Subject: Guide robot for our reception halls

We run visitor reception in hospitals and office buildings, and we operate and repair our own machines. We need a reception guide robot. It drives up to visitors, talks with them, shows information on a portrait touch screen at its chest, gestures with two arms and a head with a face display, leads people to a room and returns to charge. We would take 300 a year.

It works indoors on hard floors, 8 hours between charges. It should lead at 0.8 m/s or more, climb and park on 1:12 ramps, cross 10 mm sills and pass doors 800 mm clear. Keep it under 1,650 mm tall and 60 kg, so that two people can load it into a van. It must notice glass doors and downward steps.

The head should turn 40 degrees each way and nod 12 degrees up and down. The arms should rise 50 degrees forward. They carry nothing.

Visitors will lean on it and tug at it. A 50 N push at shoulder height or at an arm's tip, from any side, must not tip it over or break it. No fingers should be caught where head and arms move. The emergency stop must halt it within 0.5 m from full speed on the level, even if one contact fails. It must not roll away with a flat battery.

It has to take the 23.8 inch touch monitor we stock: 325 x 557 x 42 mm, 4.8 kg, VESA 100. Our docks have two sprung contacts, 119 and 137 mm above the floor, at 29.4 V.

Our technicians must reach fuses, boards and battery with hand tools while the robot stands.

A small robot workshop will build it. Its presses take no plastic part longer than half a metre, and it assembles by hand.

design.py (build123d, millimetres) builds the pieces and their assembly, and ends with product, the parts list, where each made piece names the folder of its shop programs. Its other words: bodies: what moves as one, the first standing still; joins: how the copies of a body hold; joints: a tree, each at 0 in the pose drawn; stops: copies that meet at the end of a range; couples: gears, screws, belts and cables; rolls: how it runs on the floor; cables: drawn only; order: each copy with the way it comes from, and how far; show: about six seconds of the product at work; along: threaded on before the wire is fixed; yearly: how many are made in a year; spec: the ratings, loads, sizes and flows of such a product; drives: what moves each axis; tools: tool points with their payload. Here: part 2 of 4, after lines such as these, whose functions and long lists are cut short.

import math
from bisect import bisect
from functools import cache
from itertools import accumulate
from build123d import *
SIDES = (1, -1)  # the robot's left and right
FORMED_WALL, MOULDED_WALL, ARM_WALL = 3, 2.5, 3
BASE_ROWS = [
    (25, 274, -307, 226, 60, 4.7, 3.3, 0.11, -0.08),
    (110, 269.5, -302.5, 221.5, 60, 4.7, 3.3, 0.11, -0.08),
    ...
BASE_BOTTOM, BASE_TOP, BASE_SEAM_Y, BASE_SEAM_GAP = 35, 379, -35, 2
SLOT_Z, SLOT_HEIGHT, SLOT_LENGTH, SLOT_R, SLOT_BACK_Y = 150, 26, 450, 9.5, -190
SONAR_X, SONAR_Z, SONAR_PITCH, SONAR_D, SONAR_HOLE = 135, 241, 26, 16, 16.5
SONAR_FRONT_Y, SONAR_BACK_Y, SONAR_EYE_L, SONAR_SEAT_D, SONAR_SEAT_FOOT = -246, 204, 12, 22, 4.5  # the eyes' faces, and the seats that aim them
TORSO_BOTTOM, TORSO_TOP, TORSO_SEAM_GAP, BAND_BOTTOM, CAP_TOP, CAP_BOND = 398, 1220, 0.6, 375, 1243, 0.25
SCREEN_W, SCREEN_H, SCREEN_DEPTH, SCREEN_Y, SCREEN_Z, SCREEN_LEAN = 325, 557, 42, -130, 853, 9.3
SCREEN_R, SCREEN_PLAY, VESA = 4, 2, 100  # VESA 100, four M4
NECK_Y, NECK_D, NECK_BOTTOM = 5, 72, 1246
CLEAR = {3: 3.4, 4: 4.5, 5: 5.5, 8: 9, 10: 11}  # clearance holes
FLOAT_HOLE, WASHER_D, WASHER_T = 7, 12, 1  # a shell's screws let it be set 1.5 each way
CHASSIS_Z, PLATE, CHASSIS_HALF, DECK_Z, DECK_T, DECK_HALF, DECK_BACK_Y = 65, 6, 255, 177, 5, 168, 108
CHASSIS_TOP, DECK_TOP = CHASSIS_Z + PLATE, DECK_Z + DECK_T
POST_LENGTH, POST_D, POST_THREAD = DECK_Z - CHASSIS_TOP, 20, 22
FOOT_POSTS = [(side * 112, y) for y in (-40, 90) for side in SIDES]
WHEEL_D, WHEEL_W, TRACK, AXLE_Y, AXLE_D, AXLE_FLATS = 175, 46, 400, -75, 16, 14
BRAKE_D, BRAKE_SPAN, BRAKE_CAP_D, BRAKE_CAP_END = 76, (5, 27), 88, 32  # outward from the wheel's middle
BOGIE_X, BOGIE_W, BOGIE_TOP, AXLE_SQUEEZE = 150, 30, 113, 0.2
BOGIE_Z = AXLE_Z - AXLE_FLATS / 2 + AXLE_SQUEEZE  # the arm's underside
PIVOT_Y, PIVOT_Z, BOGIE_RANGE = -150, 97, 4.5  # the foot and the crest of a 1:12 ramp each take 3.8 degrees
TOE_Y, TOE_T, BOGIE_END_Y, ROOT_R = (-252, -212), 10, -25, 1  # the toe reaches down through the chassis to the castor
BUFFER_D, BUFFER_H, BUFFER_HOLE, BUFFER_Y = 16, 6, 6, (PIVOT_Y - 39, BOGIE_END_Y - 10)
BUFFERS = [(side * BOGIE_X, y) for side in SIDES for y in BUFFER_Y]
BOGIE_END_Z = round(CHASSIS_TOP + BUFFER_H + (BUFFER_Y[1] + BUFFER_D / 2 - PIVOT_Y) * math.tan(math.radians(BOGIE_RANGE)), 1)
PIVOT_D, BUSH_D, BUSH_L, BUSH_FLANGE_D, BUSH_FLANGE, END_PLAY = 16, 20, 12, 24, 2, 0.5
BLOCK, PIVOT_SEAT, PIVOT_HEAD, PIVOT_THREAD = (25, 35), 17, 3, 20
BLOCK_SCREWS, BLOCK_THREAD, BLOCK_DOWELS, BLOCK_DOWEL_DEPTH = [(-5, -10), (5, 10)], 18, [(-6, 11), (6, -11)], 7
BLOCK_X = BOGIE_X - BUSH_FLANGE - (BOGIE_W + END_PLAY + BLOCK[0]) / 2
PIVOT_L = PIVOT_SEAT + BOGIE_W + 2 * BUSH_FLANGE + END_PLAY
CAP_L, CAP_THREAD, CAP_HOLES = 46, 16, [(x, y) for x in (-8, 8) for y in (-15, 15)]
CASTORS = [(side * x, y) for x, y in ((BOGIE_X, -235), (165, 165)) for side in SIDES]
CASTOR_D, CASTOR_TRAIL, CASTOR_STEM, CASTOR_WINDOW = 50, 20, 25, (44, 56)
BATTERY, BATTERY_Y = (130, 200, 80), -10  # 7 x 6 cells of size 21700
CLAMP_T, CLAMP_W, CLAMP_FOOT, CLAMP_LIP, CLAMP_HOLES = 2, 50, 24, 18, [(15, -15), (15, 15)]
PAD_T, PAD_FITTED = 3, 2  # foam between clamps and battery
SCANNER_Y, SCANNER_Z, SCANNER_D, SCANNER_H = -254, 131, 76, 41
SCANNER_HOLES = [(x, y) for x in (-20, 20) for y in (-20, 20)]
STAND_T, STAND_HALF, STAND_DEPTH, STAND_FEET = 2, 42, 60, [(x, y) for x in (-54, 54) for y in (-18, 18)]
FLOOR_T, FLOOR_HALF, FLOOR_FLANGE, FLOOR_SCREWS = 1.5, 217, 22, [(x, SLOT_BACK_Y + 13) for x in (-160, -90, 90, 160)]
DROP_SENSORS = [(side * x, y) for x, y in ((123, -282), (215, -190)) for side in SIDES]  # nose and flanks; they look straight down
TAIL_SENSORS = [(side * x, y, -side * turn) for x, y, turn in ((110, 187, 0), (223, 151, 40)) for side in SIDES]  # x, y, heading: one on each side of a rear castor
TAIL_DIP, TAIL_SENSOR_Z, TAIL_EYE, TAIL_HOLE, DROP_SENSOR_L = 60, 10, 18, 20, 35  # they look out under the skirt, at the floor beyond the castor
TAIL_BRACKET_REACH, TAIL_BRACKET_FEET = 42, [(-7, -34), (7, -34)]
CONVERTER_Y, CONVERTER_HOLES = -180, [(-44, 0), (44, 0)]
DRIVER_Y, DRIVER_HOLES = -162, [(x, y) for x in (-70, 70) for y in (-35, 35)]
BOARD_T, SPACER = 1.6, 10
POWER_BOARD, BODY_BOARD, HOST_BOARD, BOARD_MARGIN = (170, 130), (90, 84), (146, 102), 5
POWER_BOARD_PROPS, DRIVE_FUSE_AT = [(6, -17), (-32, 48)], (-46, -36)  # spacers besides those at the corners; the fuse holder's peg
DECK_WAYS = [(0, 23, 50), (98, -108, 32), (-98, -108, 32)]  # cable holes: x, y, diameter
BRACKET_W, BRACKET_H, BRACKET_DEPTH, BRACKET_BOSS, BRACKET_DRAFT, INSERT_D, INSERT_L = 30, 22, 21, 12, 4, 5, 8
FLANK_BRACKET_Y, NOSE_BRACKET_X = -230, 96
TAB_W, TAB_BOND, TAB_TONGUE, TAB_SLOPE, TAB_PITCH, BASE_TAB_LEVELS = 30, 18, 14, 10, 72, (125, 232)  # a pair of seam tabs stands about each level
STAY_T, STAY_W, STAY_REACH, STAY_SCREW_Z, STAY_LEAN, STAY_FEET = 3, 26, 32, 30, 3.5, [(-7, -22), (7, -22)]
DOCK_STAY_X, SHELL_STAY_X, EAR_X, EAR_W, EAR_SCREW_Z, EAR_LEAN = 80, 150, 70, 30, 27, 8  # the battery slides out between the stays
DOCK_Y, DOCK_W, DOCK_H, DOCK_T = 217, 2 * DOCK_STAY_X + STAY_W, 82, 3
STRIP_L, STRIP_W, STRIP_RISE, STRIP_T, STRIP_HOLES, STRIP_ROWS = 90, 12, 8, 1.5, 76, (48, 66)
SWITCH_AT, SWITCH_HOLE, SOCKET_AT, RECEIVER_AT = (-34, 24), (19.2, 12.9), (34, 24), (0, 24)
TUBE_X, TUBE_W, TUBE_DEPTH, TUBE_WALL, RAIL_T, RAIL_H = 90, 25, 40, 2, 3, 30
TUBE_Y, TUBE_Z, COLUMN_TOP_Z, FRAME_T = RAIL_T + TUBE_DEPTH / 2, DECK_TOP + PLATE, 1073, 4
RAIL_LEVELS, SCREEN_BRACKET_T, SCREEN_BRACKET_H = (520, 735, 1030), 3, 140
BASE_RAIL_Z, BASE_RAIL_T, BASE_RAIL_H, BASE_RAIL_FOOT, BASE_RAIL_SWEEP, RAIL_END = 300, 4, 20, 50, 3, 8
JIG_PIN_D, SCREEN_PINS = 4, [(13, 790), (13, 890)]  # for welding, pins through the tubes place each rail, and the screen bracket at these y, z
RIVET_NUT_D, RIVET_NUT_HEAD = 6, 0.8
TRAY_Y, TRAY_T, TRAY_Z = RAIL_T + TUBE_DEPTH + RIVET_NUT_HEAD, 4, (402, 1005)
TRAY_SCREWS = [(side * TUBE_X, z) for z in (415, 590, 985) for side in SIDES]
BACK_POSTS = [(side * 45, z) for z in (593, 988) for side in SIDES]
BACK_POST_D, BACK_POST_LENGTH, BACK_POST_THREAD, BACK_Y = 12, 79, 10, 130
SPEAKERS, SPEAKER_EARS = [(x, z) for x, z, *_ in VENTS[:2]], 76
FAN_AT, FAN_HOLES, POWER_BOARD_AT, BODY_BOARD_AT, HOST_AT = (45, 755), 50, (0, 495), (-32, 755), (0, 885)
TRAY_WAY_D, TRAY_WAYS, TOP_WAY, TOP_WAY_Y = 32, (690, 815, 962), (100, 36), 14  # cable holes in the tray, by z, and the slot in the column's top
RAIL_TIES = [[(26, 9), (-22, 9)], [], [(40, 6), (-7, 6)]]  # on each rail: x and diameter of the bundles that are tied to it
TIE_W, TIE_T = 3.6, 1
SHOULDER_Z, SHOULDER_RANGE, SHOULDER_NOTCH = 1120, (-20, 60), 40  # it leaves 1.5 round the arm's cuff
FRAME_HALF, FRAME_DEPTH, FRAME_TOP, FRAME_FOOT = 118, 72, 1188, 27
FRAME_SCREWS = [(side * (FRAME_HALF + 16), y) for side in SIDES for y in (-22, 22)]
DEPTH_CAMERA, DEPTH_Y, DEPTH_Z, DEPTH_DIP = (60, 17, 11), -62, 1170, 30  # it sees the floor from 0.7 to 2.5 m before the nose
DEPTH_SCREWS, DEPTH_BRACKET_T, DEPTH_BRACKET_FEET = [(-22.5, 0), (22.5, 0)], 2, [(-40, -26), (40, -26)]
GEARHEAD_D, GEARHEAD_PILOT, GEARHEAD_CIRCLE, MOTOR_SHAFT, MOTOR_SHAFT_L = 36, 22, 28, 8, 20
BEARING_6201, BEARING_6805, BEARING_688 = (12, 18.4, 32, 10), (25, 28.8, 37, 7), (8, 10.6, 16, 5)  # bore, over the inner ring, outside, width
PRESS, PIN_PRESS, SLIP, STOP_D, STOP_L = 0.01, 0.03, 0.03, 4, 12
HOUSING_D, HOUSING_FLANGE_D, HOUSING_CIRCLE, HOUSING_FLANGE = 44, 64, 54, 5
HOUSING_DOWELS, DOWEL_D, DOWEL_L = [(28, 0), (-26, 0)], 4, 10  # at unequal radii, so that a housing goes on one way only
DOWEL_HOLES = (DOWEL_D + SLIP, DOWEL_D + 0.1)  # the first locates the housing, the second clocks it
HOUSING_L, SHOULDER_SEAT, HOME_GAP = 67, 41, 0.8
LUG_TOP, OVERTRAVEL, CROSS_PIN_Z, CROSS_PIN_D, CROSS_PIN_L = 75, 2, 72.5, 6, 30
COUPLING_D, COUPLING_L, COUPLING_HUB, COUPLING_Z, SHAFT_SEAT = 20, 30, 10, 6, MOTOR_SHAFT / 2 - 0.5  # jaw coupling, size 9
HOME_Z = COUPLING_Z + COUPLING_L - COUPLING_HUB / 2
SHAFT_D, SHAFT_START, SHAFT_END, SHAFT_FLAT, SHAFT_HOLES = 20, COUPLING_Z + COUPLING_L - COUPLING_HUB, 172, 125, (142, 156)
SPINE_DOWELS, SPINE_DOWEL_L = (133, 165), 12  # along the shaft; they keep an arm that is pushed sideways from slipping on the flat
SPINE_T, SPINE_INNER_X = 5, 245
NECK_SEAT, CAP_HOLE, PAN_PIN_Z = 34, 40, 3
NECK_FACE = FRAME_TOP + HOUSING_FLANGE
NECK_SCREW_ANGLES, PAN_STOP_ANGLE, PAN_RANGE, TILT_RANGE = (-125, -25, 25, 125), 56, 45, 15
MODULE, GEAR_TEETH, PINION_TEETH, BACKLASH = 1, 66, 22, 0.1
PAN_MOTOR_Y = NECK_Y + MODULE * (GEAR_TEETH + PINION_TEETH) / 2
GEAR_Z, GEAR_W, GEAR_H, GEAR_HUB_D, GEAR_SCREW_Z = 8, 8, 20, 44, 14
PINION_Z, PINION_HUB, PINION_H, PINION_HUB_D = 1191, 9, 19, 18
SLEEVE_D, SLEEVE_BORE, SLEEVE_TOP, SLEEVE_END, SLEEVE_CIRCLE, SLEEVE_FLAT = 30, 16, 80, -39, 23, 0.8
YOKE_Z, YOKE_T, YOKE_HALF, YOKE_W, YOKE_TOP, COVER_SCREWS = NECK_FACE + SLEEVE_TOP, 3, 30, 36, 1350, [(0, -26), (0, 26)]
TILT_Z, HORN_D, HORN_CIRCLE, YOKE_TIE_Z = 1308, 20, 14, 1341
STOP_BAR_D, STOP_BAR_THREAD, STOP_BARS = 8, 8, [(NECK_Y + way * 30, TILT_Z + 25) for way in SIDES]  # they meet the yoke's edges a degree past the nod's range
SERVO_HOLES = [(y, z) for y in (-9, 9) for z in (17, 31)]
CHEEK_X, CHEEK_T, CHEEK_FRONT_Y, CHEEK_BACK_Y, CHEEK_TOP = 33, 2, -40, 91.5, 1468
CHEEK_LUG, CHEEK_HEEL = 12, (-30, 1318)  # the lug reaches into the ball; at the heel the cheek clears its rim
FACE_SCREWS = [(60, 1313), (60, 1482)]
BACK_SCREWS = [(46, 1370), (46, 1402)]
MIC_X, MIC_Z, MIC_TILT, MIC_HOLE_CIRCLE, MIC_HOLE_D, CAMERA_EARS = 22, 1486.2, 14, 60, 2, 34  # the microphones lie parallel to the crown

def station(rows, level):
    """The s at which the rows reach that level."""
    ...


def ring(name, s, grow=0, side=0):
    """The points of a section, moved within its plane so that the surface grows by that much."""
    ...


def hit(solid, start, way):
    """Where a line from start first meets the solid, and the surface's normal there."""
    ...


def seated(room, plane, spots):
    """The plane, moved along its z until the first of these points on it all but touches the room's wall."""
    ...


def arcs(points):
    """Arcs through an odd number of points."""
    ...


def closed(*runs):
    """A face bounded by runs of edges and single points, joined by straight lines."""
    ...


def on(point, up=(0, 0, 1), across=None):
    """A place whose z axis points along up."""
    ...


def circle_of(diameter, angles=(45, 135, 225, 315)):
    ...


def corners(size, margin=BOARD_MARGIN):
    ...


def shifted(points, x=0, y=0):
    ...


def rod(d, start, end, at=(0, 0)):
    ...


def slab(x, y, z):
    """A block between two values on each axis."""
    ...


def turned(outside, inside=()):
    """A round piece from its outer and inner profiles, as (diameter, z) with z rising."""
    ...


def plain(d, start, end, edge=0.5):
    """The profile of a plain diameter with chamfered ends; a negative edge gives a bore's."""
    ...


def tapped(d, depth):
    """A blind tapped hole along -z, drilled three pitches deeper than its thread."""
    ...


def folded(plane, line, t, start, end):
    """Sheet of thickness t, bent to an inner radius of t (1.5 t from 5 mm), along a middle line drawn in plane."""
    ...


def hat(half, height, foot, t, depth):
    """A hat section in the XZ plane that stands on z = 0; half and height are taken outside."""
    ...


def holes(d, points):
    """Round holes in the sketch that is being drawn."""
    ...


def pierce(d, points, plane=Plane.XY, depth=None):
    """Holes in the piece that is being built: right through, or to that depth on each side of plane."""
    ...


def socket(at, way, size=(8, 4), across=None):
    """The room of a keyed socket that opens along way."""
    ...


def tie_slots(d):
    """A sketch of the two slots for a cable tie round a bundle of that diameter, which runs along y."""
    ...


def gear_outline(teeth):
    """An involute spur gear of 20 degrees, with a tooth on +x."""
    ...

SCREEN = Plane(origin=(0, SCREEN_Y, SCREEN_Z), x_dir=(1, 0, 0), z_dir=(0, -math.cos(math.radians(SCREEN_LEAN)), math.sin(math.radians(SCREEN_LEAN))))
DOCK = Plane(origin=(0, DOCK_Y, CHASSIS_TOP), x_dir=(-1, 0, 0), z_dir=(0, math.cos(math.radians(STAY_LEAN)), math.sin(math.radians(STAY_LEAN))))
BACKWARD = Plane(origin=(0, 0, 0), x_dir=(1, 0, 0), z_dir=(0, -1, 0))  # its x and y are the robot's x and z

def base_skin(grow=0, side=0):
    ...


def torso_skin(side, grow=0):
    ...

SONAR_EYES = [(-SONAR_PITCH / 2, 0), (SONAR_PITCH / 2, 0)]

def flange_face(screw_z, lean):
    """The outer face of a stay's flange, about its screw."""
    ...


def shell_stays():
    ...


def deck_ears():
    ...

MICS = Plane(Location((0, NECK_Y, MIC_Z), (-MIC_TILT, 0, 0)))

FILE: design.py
def bracket_place(room, start, toward, up):
    """Where a bracket lies against the wall that is met from start: both ends of its back all but touch it."""
    start, toward, up = Vector(start), Vector(toward), Vector(up)
    along = hit(room, start, toward)[1].cross(up).normalized()
    a, b = (hit(room, start + along * (way * BRACKET_W / 2), toward)[0] for way in (-1, 1))
    along = (b - a).normalized()
    along = along if up.cross(along).dot(toward) < 0 else -along
    return Plane(origin=(a + b) / 2 + up.cross(along) * 0.05, x_dir=along, z_dir=up).location


@cache
def floor_brackets():
    """They hold the base's front shell on the chassis."""
    room = base_skin(-FORMED_WALL)
    return ([bracket_place(room, (0, FLANK_BRACKET_Y, CHASSIS_TOP), (hand, 0, 0), (0, 0, 1)) for hand in SIDES]
            + [bracket_place(room, (hand * NOSE_BRACKET_X, 0, CHASSIS_TOP), (0, -1, 0), (0, 0, 1)) for hand in SIDES])


@cache
def base_rail_brackets():
    """They hold its top on the column."""
    start = (0, BASE_SEAM_Y - BASE_SEAM_GAP / 2, BASE_RAIL_Z + 4)
    return [bracket_place(base_skin(-FORMED_WALL), start, (hand, 0, 0), Vector(0, -1, 0).rotate(Axis.Z, -hand * BASE_RAIL_SWEEP)) for hand in SIDES]


@cache
def torso_brackets():
    room, y = torso_skin(-1, -FORMED_WALL), -TORSO_SEAM_GAP
    return [Pos(0, -y, 0) * bracket_place(room, (0, y, z), (hand, 0, 0), (0, -1, 0)) for z in RAIL_LEVELS for hand in SIDES]


def shell_brackets():
    return floor_brackets() + base_rail_brackets() + torso_brackets()


def boss_of(place):
    return place * Pos(0, BRACKET_BOSS, 0)


TAB_FACE = [(-TAB_BOND, 0), (0, 0), (TAB_TONGUE, -TAB_TONGUE * math.tan(math.radians(TAB_SLOPE)))]


def make_seam_tab():
    """Bonded inside one shell, with a sloping tongue behind the edge of the other."""
    with BuildPart() as part:
        with BuildSketch(Plane.YZ):
            Polygon(*shifted(TAB_FACE, y=-MOULDED_WALL), *TAB_FACE[::-1], align=None)
        extrude(amount=TAB_W / 2, both=True)
    return part.part


TAB_HOSTS = [(body, side, z - side * TAB_PITCH / 2, hand) for body, levels in (("Base", BASE_TAB_LEVELS), ("Torso", RAIL_LEVELS)) for side in (-1, 1) for z in levels for hand in SIDES]


@cache
def seam_tabs():
    """Front and back shell carry them in turn, so that neither edge can give inward or outward."""
    places = []
    for body, side, z, hand in TAB_HOSTS:
        room, edge = (base_skin(-FORMED_WALL), BASE_SEAM_Y + side * BASE_SEAM_GAP / 2) if body == "Base" else (torso_skin(side, -FORMED_WALL), side * TORSO_SEAM_GAP / 2)
        normal = hit(room, (0, edge + side * TAB_BOND / 2, z), (hand, 0, 0))[1]
        plane = Plane(origin=hit(room, (0, edge, z), (hand, 0, 0))[0], z_dir=normal, x_dir=Vector(0, -side, 0).cross(normal))
        places.append(seated(room, plane, [(x * TAB_W / 2, y) for x in (-1, 0, 1) for y in (-1, -TAB_BOND / 2, -TAB_BOND)]))
    return places


# ---------------------------------------------------------------- the base's frame
CLAMP_X, CLAMP_Y, CLAMP_H = BATTERY[0] / 2 + PAD_FITTED, BATTERY[1] / 2 + PAD_FITTED, BATTERY[2] + PAD_FITTED
CLAMPS = [Location((x, BATTERY_Y + y, CHASSIS_TOP), turn) for x, y, turn in
          ((CLAMP_X, 0, 0), (-CLAMP_X, 0, 180), (0, CLAMP_Y, 90), (0, -CLAMP_Y, -90))]
CLAMP_SCREWS = [place * Pos(x, y, CLAMP_T) for place in CLAMPS for x, y in CLAMP_HOLES]


def plan(places):
    return [(place.position.X, place.position.Y) for place in places]


def inside_base(z, gap):
    """Points round the inside of the base at that height, from the robot's right round the front and back again."""
    return [Vector(p.X, p.Y) for p in ring("base", station(BASE_ROWS, z), -FORMED_WALL - gap)]


def stay(t, width, reach, screw_z, lean, d=4):
    """A strip that lies on z = 0, and is bent up to a leaning flange with a hole."""
    face = flange_face(screw_z, lean)
    top = face.from_local_coords((0, 8 + d / 2, -t / 2))
    with BuildPart() as part:
        add(folded(Plane.YZ, [(-reach, t / 2), (top.Y + (top.Z - t / 2) * math.tan(math.radians(lean)), t / 2), (top.Y, top.Z)], t, -width / 2, width / 2))
        pierce(d, [(0, 0)], face, t + 1)
    return part.part


def make_drop_sensor_bracket():
    with BuildPart() as part:
        add(stay(STAY_T, STAY_W, TAIL_BRACKET_REACH, TAIL_SENSOR_Z, -TAIL_DIP, 12.5))
        pierce(CLEAR[4], TAIL_BRACKET_FEET)
    return part.part


TAIL_BRACKETS = [Location((x, y, CHASSIS_TOP), turn) for x, y, turn in TAIL_SENSORS]
TAIL_FLANGES = [place * flange_face(TAIL_SENSOR_Z, -TAIL_DIP).location for place in TAIL_BRACKETS]
TAIL_BRACKET_SCREWS = [place * Pos(*at, STAY_T) for place in TAIL_BRACKETS for at in TAIL_BRACKET_FEET]
BLOCKS = [Location((side * BLOCK_X, PIVOT_Y, CHASSIS_TOP), 90 - side * 90) for side in SIDES]  # x points outward


def on_blocks(spots, z=0):
    return [place * Pos(*at, z) for place in BLOCKS for at in spots]


def make_rear_stay():
    with BuildPart() as part:
        add(stay(STAY_T, STAY_W, STAY_REACH, STAY_SCREW_Z, STAY_LEAN))
        pierce(CLEAR[4], STAY_FEET)
    return part.part


DOCK_STAY_Y = DOCK_Y - DOCK_T / math.cos(math.radians(STAY_LEAN)) - STAY_SCREW_Z * math.tan(math.radians(STAY_LEAN))
DOCK_STAYS = [Pos(side * DOCK_STAY_X, DOCK_STAY_Y, CHASSIS_TOP) for side in SIDES]
DOCK_SCREWS = plan(DOCK.location.inverse() * place * Pos(0, 0, STAY_SCREW_Z) for place in DOCK_STAYS)


def stay_screws():
    return [place * Pos(*at, STAY_T) for place in DOCK_STAYS + shell_stays() for at in STAY_FEET]


def make_chassis_plate():
    rim = inside_base(CHASSIS_TOP, 3)
    front, back = rim[3:24], rim[28:45]
    with BuildPart() as part:
        with BuildSketch():
            add(closed(arcs(front), (CHASSIS_HALF, BASE_SEAM_Y + 15), (CHASSIS_HALF, back[0].Y + 1), arcs(back[1:-1]), (-CHASSIS_HALF, back[0].Y + 1), (-CHASSIS_HALF, BASE_SEAM_Y + 15)))
            for side in SIDES:
                with Locations((side * TRACK / 2, AXLE_Y)):
                    RectangleRounded(WHEEL_W + 8, WHEEL_D + 10, 6, mode=Mode.SUBTRACT)
                with Locations((side * (TRACK / 2 + BRAKE_CAP_END / 2), AXLE_Y)):
                    RectangleRounded(BRAKE_CAP_END + 8, BRAKE_CAP_D + 6, 4, mode=Mode.SUBTRACT)
                with Locations((side * (BOGIE_X + 5), AXLE_Y)):
                    RectangleRounded(BOGIE_W + 20, CAP_L + 10, 4, mode=Mode.SUBTRACT)
            with Locations(*CASTORS[:2]):
                RectangleRounded(*CASTOR_WINDOW, 8, mode=Mode.SUBTRACT)
            holes(CLEAR[10], CASTORS[2:])
            holes(CLEAR[8], FOOT_POSTS)
            holes(CLEAR[5], plan(on_blocks(BLOCK_SCREWS)))
            holes(DOWEL_D - PIN_PRESS, plan(on_blocks(BLOCK_DOWELS)))
            holes(BUFFER_HOLE, BUFFERS)
            holes(TAIL_HOLE, plan(place * Pos(0, 0, (TAIL_SENSOR_Z + PLATE / 2) / math.sin(math.radians(TAIL_DIP))) for place in TAIL_FLANGES))
            holes(FLOAT_HOLE, plan(boss_of(place) for place in floor_brackets()))
            holes(12, DROP_SENSORS)
            holes(4, plan(CLAMP_SCREWS + TAIL_BRACKET_SCREWS + stay_screws()) + shifted(STAND_FEET, y=SCANNER_Y) + shifted(CONVERTER_HOLES, y=CONVERTER_Y))
        extrude(amount=PLATE)
    return part.part


def slot_front(z):
    """The outline of the slot's floor or roof, before the slot's back wall."""
    return arcs(inside_base(z, 1.2)[5:22])


def make_deck_plate():
    front = slot_front(DECK_TOP)
    with BuildPart() as part:
        with BuildSketch() as outline:
            add(closed(front, (DECK_HALF, -130), (DECK_HALF, DECK_BACK_Y), (-DECK_HALF, DECK_BACK_Y), (-DECK_HALF, -130)))
            fillet([corner for corner in outline.vertices() if corner.Y > -135], 15)
            holes(CLEAR[8], FOOT_POSTS)
            holes(CLEAR[5], plan(on_blocks(BLOCK_SCREWS)))
            holes(4, FLOOR_SCREWS + shifted(DRIVER_HOLES, y=DRIVER_Y))
            for x, y, d in DECK_WAYS:
                holes(d, [(x, y)])
        extrude(amount=DECK_T)
        for place in deck_ears():
            add(Pos(0, 0, -DECK_Z) * place * stay(DECK_T, EAR_W, place.position.Y - DECK_BACK_Y + 5, EAR_SCREW_Z, EAR_LEAN))
    return part.part


def make_slot_floor():
    rise, t = DECK_Z - SLOT_Z, FLOOR_T
    with BuildPart() as part:
        add(folded(Plane.YZ, [(-320, -t / 2), (SLOT_BACK_Y + t / 2, -t / 2), (SLOT_BACK_Y + t / 2, rise - t / 2), (SLOT_BACK_Y + FLOOR_FLANGE, rise - t / 2)], t, -250, 250))
        with BuildSketch():
            add(closed(arcs(inside_base(SLOT_Z, 1.5)[7:20]), (FLOOR_HALF, -205), (FLOOR_HALF, -150), (-FLOOR_HALF, -150), (-FLOOR_HALF, -205)))
            with Locations((0, SCANNER_Y)):
                Circle(SCANNER_D / 2 + 2, mode=Mode.SUBTRACT)
                Rectangle(SCANNER_D - 20, 60, align=(Align.CENTER, Align.MAX), mode=Mode.SUBTRACT)
        extrude(amount=40, both=True, mode=Mode.INTERSECT)
        pierce(CLEAR[4], FLOOR_SCREWS)
    return part.part


def make_scanner_stand():
    with BuildPart() as part:
        add(hat(STAND_HALF, SCANNER_Z - CHASSIS_TOP, 20, STAND_T, STAND_DEPTH))
        pierce(CLEAR[4], STAND_FEET)
        pierce(CLEAR[3], SCANNER_HOLES)
        pierce(16, [(0, 14)])
    return part.part


def make_battery_clamp():
    t, top = CLAMP_T, CLAMP_H + CLAMP_T / 2
    with BuildPart() as part:
        add(folded(Plane.XZ, [(CLAMP_FOOT, t / 2), (t / 2, t / 2), (t / 2, top), (-CLAMP_LIP, top)], t, -CLAMP_W / 2, CLAMP_W / 2))
        pierce(CLEAR[4], CLAMP_HOLES)
    return part.part


def post(d, length, thread, depth):
    """A round post, tapped at both ends."""
    with BuildPart() as part:
        add(turned(plain(d, 0, length)))
        with Locations(Pos(0, 0, length), Rot(180, 0, 0)):
            add(tapped(thread, depth), mode=Mode.SUBTRACT)
    return part.part


def make_spacer_post():
    return post(POST_D, POST_LENGTH, 8, POST_THREAD)


def make_back_post():
    return post(BACK_POST_D, BACK_POST_LENGTH, 4, BACK_POST_THREAD)


def make_bogie_arm():
    """Drawn at the robot's y and z."""
    (nose, heel), toe_top, step = TOE_Y, CHASSIS_Z + TOE_T, AXLE_Y + CAP_L / 2
    roots = [(heel, BOGIE_Z), (step, BOGIE_END_Z), (heel - TOE_T, toe_top)]
    with BuildPart() as part:
        with BuildSketch(Plane.YZ) as outline:
            Polygon((nose, CHASSIS_Z), (heel, CHASSIS_Z), roots[0], (step, BOGIE_Z), roots[1], (BOGIE_END_Y, BOGIE_END_Z), (BOGIE_END_Y, BOGIE_TOP),
                    (heel - TOE_T, BOGIE_TOP), roots[2], (nose, toe_top), align=None)
            fillet([outline.vertices().sort_by_distance(root)[0] for root in roots], ROOT_R)
            with Locations((AXLE_Y, BOGIE_Z)):
                Rectangle(AXLE_D + 0.1, 2 * (AXLE_FLATS - AXLE_SQUEEZE), mode=Mode.SUBTRACT)
        extrude(amount=BOGIE_W / 2, both=True)
        with Locations(on((0, PIVOT_Y, PIVOT_Z), (1, 0, 0))):
            add(turned(plain(BUSH_D, -BOGIE_W / 2, BOGIE_W / 2, -0.5)), mode=Mode.SUBTRACT)
        pierce(CLEAR[10], [(0, CASTORS[0][1])], Plane.XY.offset(CHASSIS_Z), TOE_T)
        with Locations(*[Location((x, AXLE_Y + y, BOGIE_Z), (180, 0, 0)) for x, y in CAP_HOLES]):
            add(tapped(5, CAP_THREAD), mode=Mode.SUBTRACT)
    return part.part


def make_pivot_block():
    """It stands between chassis and deck. The pivot pin is drawn against the floor of its bore."""
    reamed, drill = BLOCK_DOWEL_DEPTH, DOWEL_D - 0.1
    with BuildPart() as part:
        Box(*BLOCK, POST_LENGTH, align=(Align.CENTER, Align.CENTER, Align.MIN))
        with Locations(on((BLOCK[0] / 2, 0, PIVOT_Z - CHASSIS_TOP), (-1, 0, 0))):
            add(turned([(PIVOT_D + 1, 0), (PIVOT_D, 0.5), (PIVOT_D, PIVOT_SEAT), (CLEAR[8], PIVOT_SEAT), (CLEAR[8], BLOCK[0])]), mode=Mode.SUBTRACT)
        with Locations(*BLOCK_SCREWS), Locations(Pos(0, 0, POST_LENGTH), Rot(180, 0, 0)):
            add(tapped(5, BLOCK_THREAD), mode=Mode.SUBTRACT)
        for d, at in zip(DOWEL_HOLES, BLOCK_DOWELS):
            with Locations(at):
                add(turned([(d, 0), (d, reamed), (drill, reamed), (drill, reamed + 1), (0.01, reamed + 1 + 0.3 * drill)]), mode=Mode.SUBTRACT)
    return part.part


PIVOT_OUTSIDE = [*plain(PIVOT_D - SLIP, 0, PIVOT_L)[:2], (PIVOT_D - SLIP, PIVOT_L), (BUSH_FLANGE_D, PIVOT_L), (BUSH_FLANGE_D, PIVOT_L + PIVOT_HEAD)]


def make_pivot_pin():
    with BuildPart() as part:
        add(turned(PIVOT_OUTSIDE))
        with Locations(Rot(180, 0, 0)):
            add(tapped(8, PIVOT_THREAD), mode=Mode.SUBTRACT)
    return part.part


def make_axle_cap():
    with BuildPart() as part:
        with BuildSketch():
            RectangleRounded(BOGIE_W, CAP_L, 3)
            holes(CLEAR[5], CAP_HOLES)
        extrude(amount=PLATE)
    return part.part


STRIP_SCREWS = [(way * STRIP_HOLES / 2, y) for y in STRIP_ROWS for way in (-1, 1)]


def make_dock_panel():
    with BuildPart() as part:
        with BuildSketch():
            with Locations((0, DOCK_H / 2 + 0.5)):
                RectangleRounded(DOCK_W, DOCK_H, 3)
            holes(CLEAR[3], STRIP_SCREWS)
            holes(CLEAR[4], DOCK_SCREWS)
            holes(8.2, [SOCKET_AT])
            holes(12.2, [RECEIVER_AT])
            with Locations(SWITCH_AT):
                Rectangle(*SWITCH_HOLE, mode=Mode.SUBTRACT)
        extrude(amount=-DOCK_T)
    return part.part


def make_charging_strip():
    with BuildPart() as part:
        add(hat(STRIP_L / 2 - 15, STRIP_RISE, 15, STRIP_T, STRIP_W))
        pierce(CLEAR[3], [(-STRIP_HOLES / 2, 0), (STRIP_HOLES / 2, 0)])
    return part.part


def circuit_board(size, props=()):
    with BuildPart() as part:
        with BuildSketch():
            RectangleRounded(*size, 3)
            holes(3.2, [*corners(size), *props])
        extrude(amount=BOARD_T)
    return part.part


def make_power_board():
    with BuildPart() as part:
        add(circuit_board(POWER_BOARD, POWER_BOARD_PROPS))
        pierce(2.4, [DRIVE_FUSE_AT])
    return part.part


def make_body_board():
    return circuit_board(BODY_BOARD)


# ---------------------------------------------------------------- the column
def make_column_foot():
    (x, front), (_, back) = FOOT_POSTS[0], FOOT_POSTS[-1]
    with BuildPart() as part:
        with BuildSketch():
            with Locations((0, (front + back) / 2)):
                RectangleRounded(2 * x + 30, back - front + 30, 12)
                RectangleRounded(120, back - front - 40, 20, mode=Mode.SUBTRACT)
            holes(CLEAR[8], FOOT_POSTS)
            holes(10, [(side * TUBE_X, TUBE_Y) for side in SIDES])  # they vent the tubes
        extrude(amount=PLATE)
    return part.part


TUBE_LENGTH, TUBE_R = COLUMN_TOP_Z - TUBE_Z, 3
TUBE_HOLES = [z - TUBE_Z for _, z in TRAY_SCREWS[::2]]
TUBE_RAIL_PINS, TUBE_SCREEN_PINS = [z - TUBE_Z for z in (BASE_RAIL_Z, *RAIL_LEVELS)], shifted(SCREEN_PINS, -TUBE_Y, -TUBE_Z)


def make_column_tube():
    with BuildPart() as part:
        with BuildSketch():
            RectangleRounded(TUBE_W, TUBE_DEPTH, TUBE_R)
            RectangleRounded(TUBE_W - 2 * TUBE_WALL, TUBE_DEPTH - 2 * TUBE_WALL, TUBE_R - TUBE_WALL, mode=Mode.SUBTRACT)
        extrude(amount=TUBE_LENGTH)
        pierce(RIVET_NUT_D, [(0, z) for z in TUBE_HOLES], BACKWARD.offset(-TUBE_DEPTH / 2), 2 * TUBE_WALL)
        pierce(JIG_PIN_D, [(0, z) for z in TUBE_RAIL_PINS], BACKWARD.offset(TUBE_DEPTH / 2), 2 * TUBE_WALL)
        pierce(JIG_PIN_D, TUBE_SCREEN_PINS, Plane.YZ)
    return part.part


def make_column_top():
    with BuildPart() as part:
        with BuildSketch():
            with Locations((0, 8)):
                RectangleRounded(2 * (FRAME_HALF + FRAME_FOOT), FRAME_DEPTH + 16, 8)
            with Locations((0, TOP_WAY_Y)):
                SlotOverall(*TOP_WAY, mode=Mode.SUBTRACT)
            holes(CLEAR[4], FRAME_SCREWS)
        extrude(amount=FRAME_T)
    return part.part


def make_shell_rail(level):
    """level: 0 the lower rail, 1 the middle one, 2 the upper."""
    boss = boss_of(torso_brackets()[2 * level]).position
    with BuildPart() as part:
        with BuildSketch():
            RectangleRounded(2 * round(boss.X + RAIL_END), RAIL_H, 5)
            holes(FLOAT_HOLE, [(side * boss.X, boss.Z - RAIL_LEVELS[level]) for side in SIDES])
            holes(JIG_PIN_D, [(side * TUBE_X, 0) for side in SIDES])
            for x, d in RAIL_TIES[level]:
                with Locations((x, 0)):
                    add(tie_slots(d), mode=Mode.SUBTRACT)
        extrude(amount=RAIL_T)
    return part.part


def make_base_rail():
    """Cranked forward from the tubes to the base's seam."""
    t, bosses = BASE_RAIL_T, [Plane(boss_of(place)) for place in base_rail_brackets()]
    outward = Vector(1, 0, 0).rotate(Axis.Z, -BASE_RAIL_SWEEP)
    knee, end = (bosses[0].offset(-t / 2).origin + outward * reach for reach in (-BASE_RAIL_FOOT, RAIL_END))
    middle = RAIL_T - t / 2
    half = [(knee.X + knee.Y - middle, middle), (knee.X, knee.Y), (end.X, end.Y)]
    with BuildPart() as part:
        add(folded(Plane.XY, [(-x, y) for x, y in half[::-1]] + half, t, BASE_RAIL_Z - BASE_RAIL_H / 2, BASE_RAIL_Z + BASE_RAIL_H / 2))
        pierce(JIG_PIN_D, [(side * TUBE_X, BASE_RAIL_Z) for side in SIDES], BACKWARD)
        for boss in bosses:
            pierce(FLOAT_HOLE, [(0, 0)], boss, 2 * t)
    return part.part


VESA_HOLES = corners((VESA, VESA), 0)
SCREEN_BACK = SCREEN.location * Pos(0, 0, -SCREEN_DEPTH)


def make_screen_bracket():
    t, x, reach = SCREEN_BRACKET_T, TUBE_X + TUBE_W / 2 + SCREEN_BRACKET_T / 2, 118
    with BuildPart() as part:
        add(folded(Plane.XZ, [(-x, -reach), (-x, -t / 2), (x, -t / 2), (x, -reach)], t, -SCREEN_BRACKET_H / 2, SCREEN_BRACKET_H / 2))
        pierce(CLEAR[4], VESA_HOLES)
        pierce(60, [(0, 0)])
        pierce(56, [(0, -52)], Plane.YZ)
        pierce(JIG_PIN_D, [tuple(Plane(SCREEN_BACK).to_local_coords(Vector(0, *at)))[1:] for at in SCREEN_PINS], Plane.YZ)
    return part.part


SPEAKER_SCREWS = [(x, z + way * SPEAKER_EARS / 2) for x, z in SPEAKERS for way in (-1, 1)]
FAN_SCREWS = shifted(corners((FAN_HOLES, FAN_HOLES), 0), *FAN_AT)
TRAY_SPACERS = (shifted([(-x, y) for x, y in corners(POWER_BOARD) + POWER_BOARD_PROPS], *POWER_BOARD_AT)
                + shifted(corners(BODY_BOARD), *BODY_BOARD_AT) + shifted(corners(HOST_BOARD), *HOST_AT))


def make_board_tray():
    with BuildPart() as part:
        with BuildSketch():
            with Locations((0, sum(TRAY_Z) / 2)):
                RectangleRounded(2 * TUBE_X + TUBE_W, TRAY_Z[1] - TRAY_Z[0], 8)
            holes(CLEAR[4], TRAY_SCREWS + BACK_POSTS)
            holes(4, SPEAKER_SCREWS + FAN_SCREWS)
            holes(3, TRAY_SPACERS)
            holes(56, [FAN_AT])
            holes(TRAY_WAY_D, [(0, z) for z in TRAY_WAYS])
        extrude(amount=TRAY_T)
    return part.part


# ---------------------------------------------------------------- shoulders
FRAME_Z = COLUMN_TOP_Z + FRAME_T


def shoulder(side, turn=0):
    """A place on the shoulder's axis at the frame's outer face: z points outward, x down, or swung forward by turn."""
    return on((side * FRAME_HALF, 0, SHOULDER_Z), (side, 0, 0), (0, -math.sin(math.radians(turn)), -math.cos(math.radians(turn))))


HOUSINGS = [shoulder(side, sum(SHOULDER_RANGE) / 2) for side in SIDES]
NECK = on((0, NECK_Y, NECK_FACE), across=(0, -1, 0))  # x points forward
PAN_MOTOR = on((0, PAN_MOTOR_Y, FRAME_TOP - FRAME_T), across=(0, 1, 0))
NECK_SCREWS = circle_of(HOUSING_CIRCLE, NECK_SCREW_ANGLES)
PAN_HOME = (HOUSING_CIRCLE / 2, 0)
DEPTH = Plane(Location((0, DEPTH_Y, DEPTH_Z), (90 + DEPTH_DIP, 0, 0)))  # the depth camera's face


def under_housing(spots):
    """Where points of a shoulder housing's flange lie on the frame's legs."""
    return [(p.Y, p.Z - FRAME_Z) for p in ((HOUSINGS[0] * Pos(*at)).position for at in spots)]


def make_shoulder_frame():
    height, axis = FRAME_TOP - FRAME_Z, SHOULDER_Z - FRAME_Z
    with BuildPart() as part:
        add(hat(FRAME_HALF, height, FRAME_FOOT, FRAME_T, FRAME_DEPTH))
        with BuildSketch(Plane.XY.offset(height)):
            with Locations((0, PAN_MOTOR_Y - 10)):
                RectangleRounded(56, 60, 16)
        extrude(amount=-FRAME_T)
        pierce(4, FRAME_SCREWS + DEPTH_BRACKET_FEET)
        pierce(HOUSING_D + 0.2, [(0, NECK_Y)])
        pierce(GEARHEAD_PILOT + SLIP, [(0, PAN_MOTOR_Y)])
        pierce(CLEAR[3], shifted(circle_of(GEARHEAD_CIRCLE), y=PAN_MOTOR_Y))
        pierce(4, plan(NECK * Pos(*at) for at in NECK_SCREWS))
        pierce(CLEAR[5], plan([NECK * Pos(*PAN_HOME)]))
        pierce(GEARHEAD_PILOT + SLIP, [(0, axis)], Plane.YZ)
        pierce(CLEAR[3], shifted(circle_of(GEARHEAD_CIRCLE), y=axis), Plane.YZ)
        pierce(4, under_housing(circle_of(HOUSING_CIRCLE)), Plane.YZ)
        pierce(DOWEL_D - PIN_PRESS, under_housing(HOUSING_DOWELS), Plane.YZ)
    return part.part


def make_depth_bracket():
    """It lies on the shoulder frame, before the neck, and is bent back under itself."""
    t, (x, y), level = DEPTH_BRACKET_T, DEPTH_BRACKET_FEET[1], FRAME_TOP + DEPTH_BRACKET_T / 2
    flange = DEPTH.offset(-DEPTH_CAMERA[2] - t / 2)
    end = flange.from_local_coords((0, -10))
    with BuildPart() as part:
        add(folded(Plane.YZ, [(y + 8, level), (end.Y - (level - end.Z) * math.tan(math.radians(DEPTH_DIP)), level), (end.Y, end.Z)], t, -x - 8, x + 8))
        with BuildSketch(Plane.XY.offset(FRAME_TOP)):
            with Locations((0, y)):
                RectangleRounded(2 * x - 18, 28, 4)
        extrude(amount=t, mode=Mode.SUBTRACT)
        pierce(CLEAR[4], DEPTH_BRACKET_FEET, Plane.XY.offset(level), t)
        pierce(CLEAR[3], DEPTH_SCREWS, flange, t)
    return part.part


def bearing_seats(bearing, start, end):
    """The profile of two seats, one from each end, with a shoulder between them."""
    seat, width = bearing[2] - PRESS, bearing[3]
    lip = bearing[2] - 4
    return [(bearing[2] + 1, start), (seat, start + 0.5), (seat, start + width), (lip, start + width), (lip, end - width), (seat, end - width), (seat, end - 0.5), (bearing[2] + 1, end)]

HOUSING_OUTSIDE = [*plain(HOUSING_FLANGE_D, 0, HOUSING_FLANGE), (HOUSING_D, HOUSING_FLANGE), *plain(HOUSING_D, 0, LUG_TOP)[2:]]
HOUSING_INSIDE = [(37, 0), (36, 0.5), (36, SHOULDER_SEAT), *bearing_seats(BEARING_6201, SHOULDER_SEAT, HOUSING_L), (BEARING_6201[2] + 1, LUG_TOP)]
LUG_ANGLE = (SHOULDER_RANGE[1] - SHOULDER_RANGE[0]) / 2 + OVERTRAVEL
LUG_APEX = -CROSS_PIN_D / 2 / math.sin(math.radians(LUG_ANGLE))
HOME_ANGLES = [side * (90 + sum(SHOULDER_RANGE) / 2) for side in SIDES]


def make_shoulder_housing():
    with BuildPart() as part:
        add(turned(HOUSING_OUTSIDE, HOUSING_INSIDE))
        pierce(CLEAR[4], circle_of(HOUSING_CIRCLE))
        for d, at in zip(DOWEL_HOLES, HOUSING_DOWELS):
            pierce(d, [at])
        with BuildSketch(Plane.XY.offset(HOUSING_L)):  # two lugs are left, which stop the cross pin
            Polygon((LUG_APEX, 0), *shifted(circle_of(2 * HOUSING_D, (-LUG_ANGLE, LUG_ANGLE)), LUG_APEX), align=None)
            Rectangle(HOUSING_D, 2 * HOUSING_D, align=(Align.MAX, Align.CENTER))
        extrude(amount=LUG_TOP - HOUSING_L, mode=Mode.SUBTRACT)
        for angle in HOME_ANGLES:  # the key reaches the coupling's set screw here, which the home switch then senses
            pierce(5, [(0, HOME_Z)], Plane.YZ.rotated((0, 0, angle)).offset(HOUSING_D), HOUSING_D)
    return part.part


CLIP_Z, SHAFT_STEP = SHOULDER_SEAT - 1.2, SHOULDER_SEAT - 4  # groove for a circlip DIN 471 12 x 1
SHAFT_OUTSIDE = [(MOTOR_SHAFT - 1, SHAFT_START), (MOTOR_SHAFT, SHAFT_START + 0.5), (MOTOR_SHAFT, SHAFT_STEP), (11, SHAFT_STEP), (BEARING_6201[0] + PRESS, SHAFT_STEP + 0.8),
                 (BEARING_6201[0] + PRESS, HOUSING_L), (17, HOUSING_L), (17, HOUSING_L + 1), *plain(SHAFT_D, HOUSING_L + 1, SHAFT_END)]
SHAFT_GROOVE = (11.5, CLIP_Z, 1.1)


def groove(d, start, width):
    return rod(d + 6, start, start + width) - rod(d, start, start + width)


def make_shoulder_shaft():
    with BuildPart() as part:
        add(turned(SHAFT_OUTSIDE))
        add(groove(*SHAFT_GROOVE), mode=Mode.SUBTRACT)
        add(slab((-SHAFT_D, SHAFT_D), (-SPINE_T / 2, SHAFT_D), (SHAFT_FLAT, SHAFT_END)), mode=Mode.SUBTRACT)
        add(slab((-SHAFT_D, SHAFT_D), (SHAFT_SEAT, SHAFT_D), (SHAFT_START, HOME_Z + 4)), mode=Mode.SUBTRACT)
        pierce(4, [(0, z) for z in SHAFT_HOLES], Plane.XZ)
        pierce(DOWEL_D - PIN_PRESS, [(0, z) for z in SPINE_DOWELS], Plane.XZ)
        pierce(CROSS_PIN_D - PIN_PRESS, [(0, CROSS_PIN_Z)], Plane.YZ)
    return part.part


def bearing_spacer(bearing, length):
    """It stands between two inner rings, so that the shaft is pressed in with no load on the balls. Its outside, bore and length."""
    return math.floor(bearing[1]), bearing[0] + 0.2, length - 2 * bearing[3]


SHOULDER_SPACER, NECK_SPACER = bearing_spacer(BEARING_6201, HOUSING_L - SHOULDER_SEAT), bearing_spacer(BEARING_6805, NECK_SEAT)


def sleeve(outside, bore, length):
    return turned([(outside, 0), (outside, length)], [(bore, 0), (bore, length)])


def make_shoulder_spacer():
    return sleeve(*SHOULDER_SPACER)


# ---------------------------------------------------------------- neck
NECK_OUTSIDE = [*plain(HOUSING_D, -NECK_SEAT, 0)[:2], (HOUSING_D, -HOUSING_FLANGE), *plain(HOUSING_FLANGE_D, -HOUSING_FLANGE, 0)]
NECK_INSIDE = bearing_seats(BEARING_6805, -NECK_SEAT, 0)
PAN_STOPS = circle_of(HOUSING_CIRCLE, (-PAN_STOP_ANGLE, PAN_STOP_ANGLE))


def make_neck_housing():
    with BuildPart() as part:
        add(turned(NECK_OUTSIDE, NECK_INSIDE))
        pierce(CLEAR[4], NECK_SCREWS)
        pierce(STOP_D - PIN_PRESS, PAN_STOPS)
        pierce(5, [PAN_HOME])
    return part.part


def make_neck_spacer():
    return sleeve(*NECK_SPACER)


SLEEVE_OUTSIDE = [(24, SLEEVE_END), (BEARING_6805[0] + PRESS, SLEEVE_END + 1), (BEARING_6805[0] + PRESS, 0), (28, 0), (28, 3), (34, 3), (34, GEAR_Z),
                  (SLEEVE_D - 0.03, GEAR_Z), *plain(SLEEVE_D - 0.03, 0, SLEEVE_TOP)[2:]]
SLEEVE_INSIDE = plain(SLEEVE_BORE, SLEEVE_END, SLEEVE_TOP, -0.5)
SLEEVE_GROOVE = (23.9, -NECK_SEAT - 1.4, 1.3)  # for a circlip DIN 471 25 x 1.2
SLEEVE_FLAT_Z, SLEEVE_FLAT_W = GEAR_Z + GEAR_SCREW_Z, 10


def make_neck_sleeve():
    with BuildPart() as part:
        add(turned(SLEEVE_OUTSIDE, SLEEVE_INSIDE))
        add(groove(*SLEEVE_GROOVE), mode=Mode.SUBTRACT)
        add(slab((SLEEVE_D / 2 - SLEEVE_FLAT, 20), (-10, 10), (SLEEVE_FLAT_Z - SLEEVE_FLAT_W / 2, SLEEVE_FLAT_Z + SLEEVE_FLAT_W / 2)), mode=Mode.SUBTRACT)
        with Locations(*[Pos(x, y, SLEEVE_TOP) for x, y in circle_of(SLEEVE_CIRCLE)]):
            add(tapped(3, 7), mode=Mode.SUBTRACT)
    return part.part


GEAR_OUTSIDE = [(MODULE * (GEAR_TEETH + 2), 0), (MODULE * (GEAR_TEETH + 2), GEAR_W), (GEAR_HUB_D, GEAR_W), *plain(GEAR_HUB_D, 0, GEAR_H)[2:]]
GEAR_INSIDE = [(SLEEVE_D + 1, 0), (SLEEVE_D, 0.5), (SLEEVE_D, GEAR_H)]


def make_pan_gear():
    with BuildPart() as part:
        extrude(gear_outline(GEAR_TEETH), amount=GEAR_W, dir=(0, 0, 1))
        add(turned([(GEAR_HUB_D, 0), *GEAR_OUTSIDE[3:]]))
        add(turned(GEAR_INSIDE), mode=Mode.SUBTRACT)
        pierce(STOP_D - PIN_PRESS, [PAN_HOME])
        pierce(5, [(0, GEAR_SCREW_Z)], Plane.YZ.offset(GEAR_HUB_D), GEAR_HUB_D)
    return part.part


PINION_OUTSIDE = [*plain(PINION_HUB_D, 0, PINION_HUB)[:2], (PINION_HUB_D, PINION_HUB), (MODULE * (PINION_TEETH + 2), PINION_HUB), (MODULE * (PINION_TEETH + 2), PINION_H)]
PINION_INSIDE = [(MOTOR_SHAFT + 0.02, 0), (MOTOR_SHAFT + 0.02, PINION_H)]


def make_pan_pinion():
    with BuildPart() as part:
        with BuildSketch(Plane.XY.offset(PINION_HUB)):
            add(gear_outline(PINION_TEETH))
        extrude(amount=PINION_H - PINION_HUB)
        add(turned(PINION_OUTSIDE[:3]))
        Hole(PINION_INSIDE[0][0] / 2)
        pierce(4, [(0, PINION_HUB / 2)], Plane.YZ.offset(PINION_HUB_D), PINION_HUB_D)
    return part.part


def make_yoke_half(side):
    """The left half carries the servo and the neck cover; the right one lies on its foot, and carries the bearing."""
    t, x, axis, foot = YOKE_T, side * (YOKE_HALF - YOKE_T / 2), TILT_Z - YOKE_Z, YOKE_T * (0.5 if side > 0 else 1.5)
    upright = Plane.YZ.offset(side * YOKE_HALF)
    with BuildPart() as part:
        add(folded(Plane.XZ, [(-side * SLEEVE_D / 2, foot), (x, foot), (x, YOKE_TOP - YOKE_Z)], t, -YOKE_W / 2, YOKE_W / 2))
        if side > 0:
            with BuildSketch():
                SlotOverall(2 * COVER_SCREWS[1][1] + 14, SLEEVE_D, rotation=90)
                holes(CLEAR[3], COVER_SCREWS)
            extrude(amount=t)
            pierce(HORN_D + 1, [(0, axis)], upright, t)
            pierce(CLEAR[3], shifted(SERVO_HOLES, y=axis), upright, t)
        else:
            pierce(BEARING_688[2] - PRESS, [(0, axis)], upright, t)
            with BuildSketch(upright):
                with Locations((0, YOKE_TIE_Z - YOKE_Z)):
                    add(tie_slots(6))
            extrude(amount=t, mode=Mode.SUBTRACT)
        pierce(SLEEVE_BORE, [(0, 0)])
        pierce(CLEAR[3], circle_of(SLEEVE_CIRCLE))
    return part.part


TILT_PIN_L = CHEEK_X - YOKE_HALF + BEARING_688[3] - 1
TILT_PIN_OUTSIDE = [(BEARING_688[0] - 0.6, 0), (BEARING_688[0] + PRESS / 2, 0.3), (BEARING_688[0] + PRESS / 2, TILT_PIN_L), (10.4, TILT_PIN_L), (10.4, TILT_PIN_L + 3)]


def make_tilt_pin():
    return turned(TILT_PIN_OUTSIDE, [(4, 0), (4, TILT_PIN_L + 3)])


def make_stop_bar():
    return post(STOP_BAR_D, 2 * CHEEK_X, 4, STOP_BAR_THREAD)


def make_head_bracket(side):
    """A cheek of the head's frame: the left one sits on the servo's horn, the right one on the tilt pin."""
    t, x, front, back, low, high = CHEEK_T, CHEEK_X + CHEEK_T / 2, CHEEK_FRONT_Y, CHEEK_BACK_Y, TILT_Z - CHEEK_LUG, CHEEK_TOP
    with BuildPart() as part:
        add(folded(Plane.XY, [(68, front + t / 2), (x, front + t / 2), (x, back - t / 2), (54, back - t / 2)], t, low, high))
        with BuildSketch(Plane.YZ):
            Polygon((front, CHEEK_HEEL[1]), CHEEK_HEEL, (NECK_Y - CHEEK_LUG, low), (NECK_Y + CHEEK_LUG, low),
                    (back - 8, 1360), (back, 1360), (back, 1412), (back - 8, 1412), (36, high), (front, high), align=None)
        extrude(amount=80, mode=Mode.INTERSECT)
        with BuildSketch(BACKWARD.offset(-front)):
            with Locations(*[(x, z + way * 12) for (x, z), way in zip(FACE_SCREWS, SIDES)]):
                RectangleRounded(16, 40, 6)
        extrude(amount=-t)
        add(MICS.location * folded(Plane.XZ, [(x, high - MIC_Z - 10), (x, -t / 2), (MIC_X - 7, -t / 2)], t, -20, 20))
        pierce(CLEAR[3], FACE_SCREWS, BACKWARD.offset(-front), t)
        pierce(4.2, BACK_SCREWS, BACKWARD.offset(t - back), t)  # for clinch nuts M3
        pierce(4.2, [(MIC_X, 0)], MICS, t + 1)
        pierce(70, [(16, 1406)], Plane.YZ)
        pierce(CLEAR[4], STOP_BARS, Plane.YZ)
        if side > 0:
            pierce(CLEAR[3], shifted(circle_of(HORN_CIRCLE), NECK_Y, TILT_Z), Plane.YZ)
        else:
            pierce(CLEAR[4], [(NECK_Y, TILT_Z)], Plane.YZ)
            mirror(about=Plane.YZ, mode=Mode.REPLACE)
    return part.part


# ---------------------------------------------------------------- bought pieces, modelled by their outsides
def hexagon(across, start, end):
    with BuildPart() as part:
        with BuildSketch(Plane.XY.offset(start)):
            RegularPolygon(across / 2, 6, major_radius=False)
        extrude(amount=end - start)
    return part.part


def screw(d, length, head, key):
    with BuildPart() as part:
        add(turned([(0.76 * d, -length), (d, 0.12 * d - length), (d, 0), *head]))
        add(hexagon(key, 0.4 * head[-1][1], head[-1][1]), mode=Mode.SUBTRACT)
    return part.part


@cache
def make_cap_screw(d, length):
    head, key = {4: (7, 3), 5: (8.5, 4), 8: (13, 6)}[d]
    return screw(d, length, [(head, 0), (head, 0.9 * d), (0.9 * head, d)], key)


@cache
def make_button_screw(d, length):
    return screw(d, length, [(1.9 * d, 0), (1.9 * d, 0.08 * d), (1.72 * d, 0.22 * d), (0.78 * d, 0.55 * d)], {3: 2, 4: 2.5}[d])


def make_shell_screw():
    """M4 x 12, with a captive washer whose underside is z = 0."""
    with BuildPart() as part:
        add([Pos(0, 0, WASHER_T) * make_button_screw(4, 12), rod(WASHER_D, 0, WASHER_T)])
    return part.part


@cache
def make_tapping_screw(d, length):
    return turned([(0.2 * d, -length), (d, 0.8 * d - length), (d, 0), (1.9 * d, 0), (1.9 * d, 0.48 * d), (1.24 * d, 0.83 * d)])


def make_set_screw(d, length):
    return turned([(0.76 * d, -length), (d, 0.12 * d - length), (d, 0)]) - hexagon(d / 2, -0.4 * length, 0)


def make_nut(d, across, height):
    return hexagon(across, 0, height) - rod(d, 0, height)


def make_lock_nut(d, across, height, top):
    return hexagon(across, 0, height) + rod(0.94 * across, height, top) - rod(d, 0, top)


def make_rivet_nut():
    return turned([(RIVET_NUT_D, -8), (RIVET_NUT_D, 0), (9, 0), (9, RIVET_NUT_HEAD)], [(4, -8), (4, -2), (4.4, -2), (4.4, RIVET_NUT_HEAD)])


def make_grommet(length, width, t):
    """For a round hole or a slot in a plate that lies from z = 0 to t."""
    with BuildPart() as part:
        for grow, start, end, mode in ((0, 0, t, Mode.ADD), (4, -2, 0, Mode.ADD), (4, t, t + 2, Mode.ADD), (-6, -2, t + 2, Mode.SUBTRACT)):
            with BuildSketch(Plane.XY.offset(start)):
                SlotOverall(length + grow, width + grow) if length > width else Circle((width + grow) / 2)
            extrude(amount=end - start, mode=mode)
    return part.part


def make_neck_grommet():
    """A slit rubber sleeve that goes round the threaded leads, and is squeezed into the yoke and the neck's bore; its collar lies on z = 0."""
    return turned([(SLEEVE_BORE + 0.3, -12), (SLEEVE_BORE + 0.3, 0), (17.2, 0), (17.2, 1.5)], [(13, -12), (13, 1.5)]) - slab((0, 10), (-0.1, 0.1), (-12, 1.5))


def make_cable_tie(d, t):
    """Drawn round a bundle of that diameter on y = 0, and through a plate behind it."""
    with BuildPart() as part:
        with BuildSketch():
            with Locations((d / 2, d / 2)):
                Rectangle(4.5, 4.5, align=(Align.MIN, Align.CENTER))
            for grow, mode in ((TIE_T, Mode.ADD), (0, Mode.SUBTRACT)):
                with Locations((0, d / 2)):
                    Circle(d / 2 + grow, mode=mode)
                    Rectangle(d + 2 * grow, d / 2 + t + grow, align=(Align.CENTER, Align.MAX), mode=mode)
        extrude(amount=TIE_W / 2, both=True)
    return part.part


def make_clinch_nut():
    return turned([(4.2, -0.9), (4.2, 0), (6.3, 0), (6.3, 1.5)], [(3, -0.9), (3, 1.5)])


def make_insert():
    return rod(INSERT_D, -INSERT_L, 0) - rod(4, -INSERT_L, 0)


def make_spacer():
    return hexagon(5.5, 0, SPACER) + rod(3, -TRAY_T, 0) - rod(3, SPACER - 6, SPACER)


@cache
def make_dowel(d, length):
    return turned(plain(d, 0, length, 0.1 * d))


def make_buffer():
    """It stands on z = 0; its barb is pushed through the plate."""
    return turned([(BUFFER_HOLE - 2, -PLATE - 4), (BUFFER_HOLE + 1.5, -PLATE), (BUFFER_HOLE, -PLATE), (BUFFER_HOLE, 0), (BUFFER_D, 0), (BUFFER_D, BUFFER_H)])


def make_pivot_bush():
    """Its flange lies on z = 0. It is sold oversize, for a press fit in a reamed hole."""
    end, outside = BUSH_FLANGE - BUSH_L, BUSH_D + 0.05
    return turned([*plain(outside, end, 0)[:2], (outside, 0), (BUSH_FLANGE_D, 0), (BUSH_FLANGE_D, BUSH_FLANGE)], plain(PIVOT_D + 0.02, end, BUSH_FLANGE, -0.5))


def make_inner_ring(bearing):
    return rod(bearing[1], 0, bearing[3]) - rod(bearing[0], 0, bearing[3])


def make_outer_ring(bearing, flange=0):
    ring_ = rod(bearing[2], 0, bearing[3]) + rod(bearing[2] + 2 * flange, 0, 1) if flange else rod(bearing[2], 0, bearing[3])
    return ring_ - rod(bearing[1] + 0.1, 0, bearing[3])


def make_circlip(bore, outside, thickness):
    return rod(outside, 0, thickness) - rod(bore, 0, thickness) - slab((0, outside), (-1, 1), (0, thickness))


def make_hub_stator():
    """Fixed axle with two flats, and the wound stator; z points outward from the wheel's middle."""
    start, shoulder_z = BOGIE_X - BOGIE_W / 2 - 3 - TRACK / 2, BOGIE_X + BOGIE_W / 2 - TRACK / 2
    with BuildPart() as part:
        add(rod(AXLE_D, start, shoulder_z) & slab((-AXLE_FLATS / 2, AXLE_FLATS / 2), (-10, 10), (start, shoulder_z)))
        add(turned([(24, shoulder_z), (24, -23), (17, -23), (17, -13), (116, -13), (116, 13), (17, 13), (17, BRAKE_CAP_END - 3)]))
        add(make_hub_brake(), mode=Mode.SUBTRACT)
    return part.part


def make_hub_brake():
    """It is fixed to the stator; its springs clamp a disc of the rotor unless its coil is fed."""
    return rod(BRAKE_D, *BRAKE_SPAN) - rod(17, *BRAKE_SPAN)


def make_hub_rotor():
    room, end = BRAKE_SPAN[1] + 0.5, BRAKE_CAP_END
    return turned([(60, -22), (130, -20), (140, -20), (140, 20), (130, 20), (BRAKE_CAP_D, 21), (BRAKE_CAP_D - 4, end)],
                  [(17.1, -22), (17.1, -14), (117, -14), (117, 14), (BRAKE_D + 1, 14), (BRAKE_D + 1, room), (17.1, room), (17.1, end - 2), (0, end - 2), (0, end)])


def make_tyre():
    with BuildPart() as part:
        with BuildSketch(Plane.XZ) as section:
            Polygon((70, -WHEEL_W / 2), (WHEEL_D / 2, -WHEEL_W / 2), (WHEEL_D / 2, WHEEL_W / 2), (70, WHEEL_W / 2), align=None)
            fillet(section.vertices().group_by(Axis.X)[-1], 10)
        revolve(axis=Axis.Z)
    return part.part


def make_castor_stem():
    return rod(10, 0, CASTOR_STEM) + hexagon(24, -4, 0) + rod(34, -8, -4) + rod(10, -11, -8)


def make_castor_fork():
    axle = CASTOR_D / 2 - CHASSIS_Z
    with BuildPart() as part:
        add(rod(38, -12, -8.05))
        with BuildSketch(Plane.YZ):
            with Locations((CASTOR_TRAIL, axle)):
                Circle(8)
            Polygon((-13, -11), (CASTOR_TRAIL - 6, axle - 5), (CASTOR_TRAIL + 7.5, axle + 2), (14, -11), align=None)
        extrude(amount=13, both=True)
        add([slab((-10.2, 10.2), (-40, 40), (-60, -12)), rod(10.1, -11.05, -8)], mode=Mode.SUBTRACT)
        add(Solid.make_cylinder(3, 30, Plane((-15, CASTOR_TRAIL, axle), z_dir=(1, 0, 0))))
    return part.part


def make_castor_wheel():
    return turned(plain(CASTOR_D, -10, 10, 3), [(6.1, -10), (6.1, 10)])


def make_battery():
    with BuildPart() as part:
        Box(*BATTERY, align=(Align.CENTER, Align.CENTER, Align.MIN))
        fillet(part.edges(), 3)
    return part.part


def make_battery_pad():
    """It lines a clamp's lip and wall, and is drawn at its free thickness."""
    with BuildPart() as part:
        add(slab((-CLAMP_LIP, 0), (-20, 20), (CLAMP_H - 60, CLAMP_H)))
        fillet(part.edges().filter_by(Axis.Y).sort_by_distance((0, 0, CLAMP_H))[0], CLAMP_T)
        add(slab((-CLAMP_LIP, -PAD_T), (-20, 20), (0, CLAMP_H - PAD_T)), mode=Mode.SUBTRACT)
    return part.part


def make_scanner():
    with BuildPart() as part:
        add(turned([(SCANNER_D, 0), (SCANNER_D, 17), (SCANNER_D - 3, 18), (SCANNER_D - 3, SCANNER_H - 3), (SCANNER_D - 9, SCANNER_H)]))
        add([socket((0, 14, 0), (0, 0, -1)), *[rod(3, 0, 6, at) for at in SCANNER_HOLES]], mode=Mode.SUBTRACT)
    return part.part


SONAR_L = SONAR_EYE_L + 11


def make_sonar():
    """Two eyes on a case; their faces are z = 0."""
    with BuildPart() as part:
        add([slab((-25, 25), (-11, 11), (-SONAR_L, -SONAR_EYE_L)), *[rod(SONAR_D, -SONAR_EYE_L, 0, at) for at in SONAR_EYES]])
        add([socket((way * 12, 0, -SONAR_L), (0, 0, -1)) for way in SIDES], mode=Mode.SUBTRACT)
    return part.part


def make_barrel_sensor(d, length):
    """A threaded barrel whose eye is at z = 0 and looks along +z."""
    return turned(plain(d, -length, 0, 0.4))


def flanged_box(size, flange, spots):
    with BuildPart() as part:
        Box(*size, align=(Align.CENTER, Align.CENTER, Align.MIN))
        Box(*flange, 3, align=(Align.CENTER, Align.CENTER, Align.MIN))
        pierce(CLEAR[4], spots)
    return part.part


def make_converter():
    return flanged_box((74, 74, 32), (100, 20), CONVERTER_HOLES).cut(*[slab((x - 2, x + 2), (-37, 37), (26, 32)) for x in range(-28, 29, 8)])
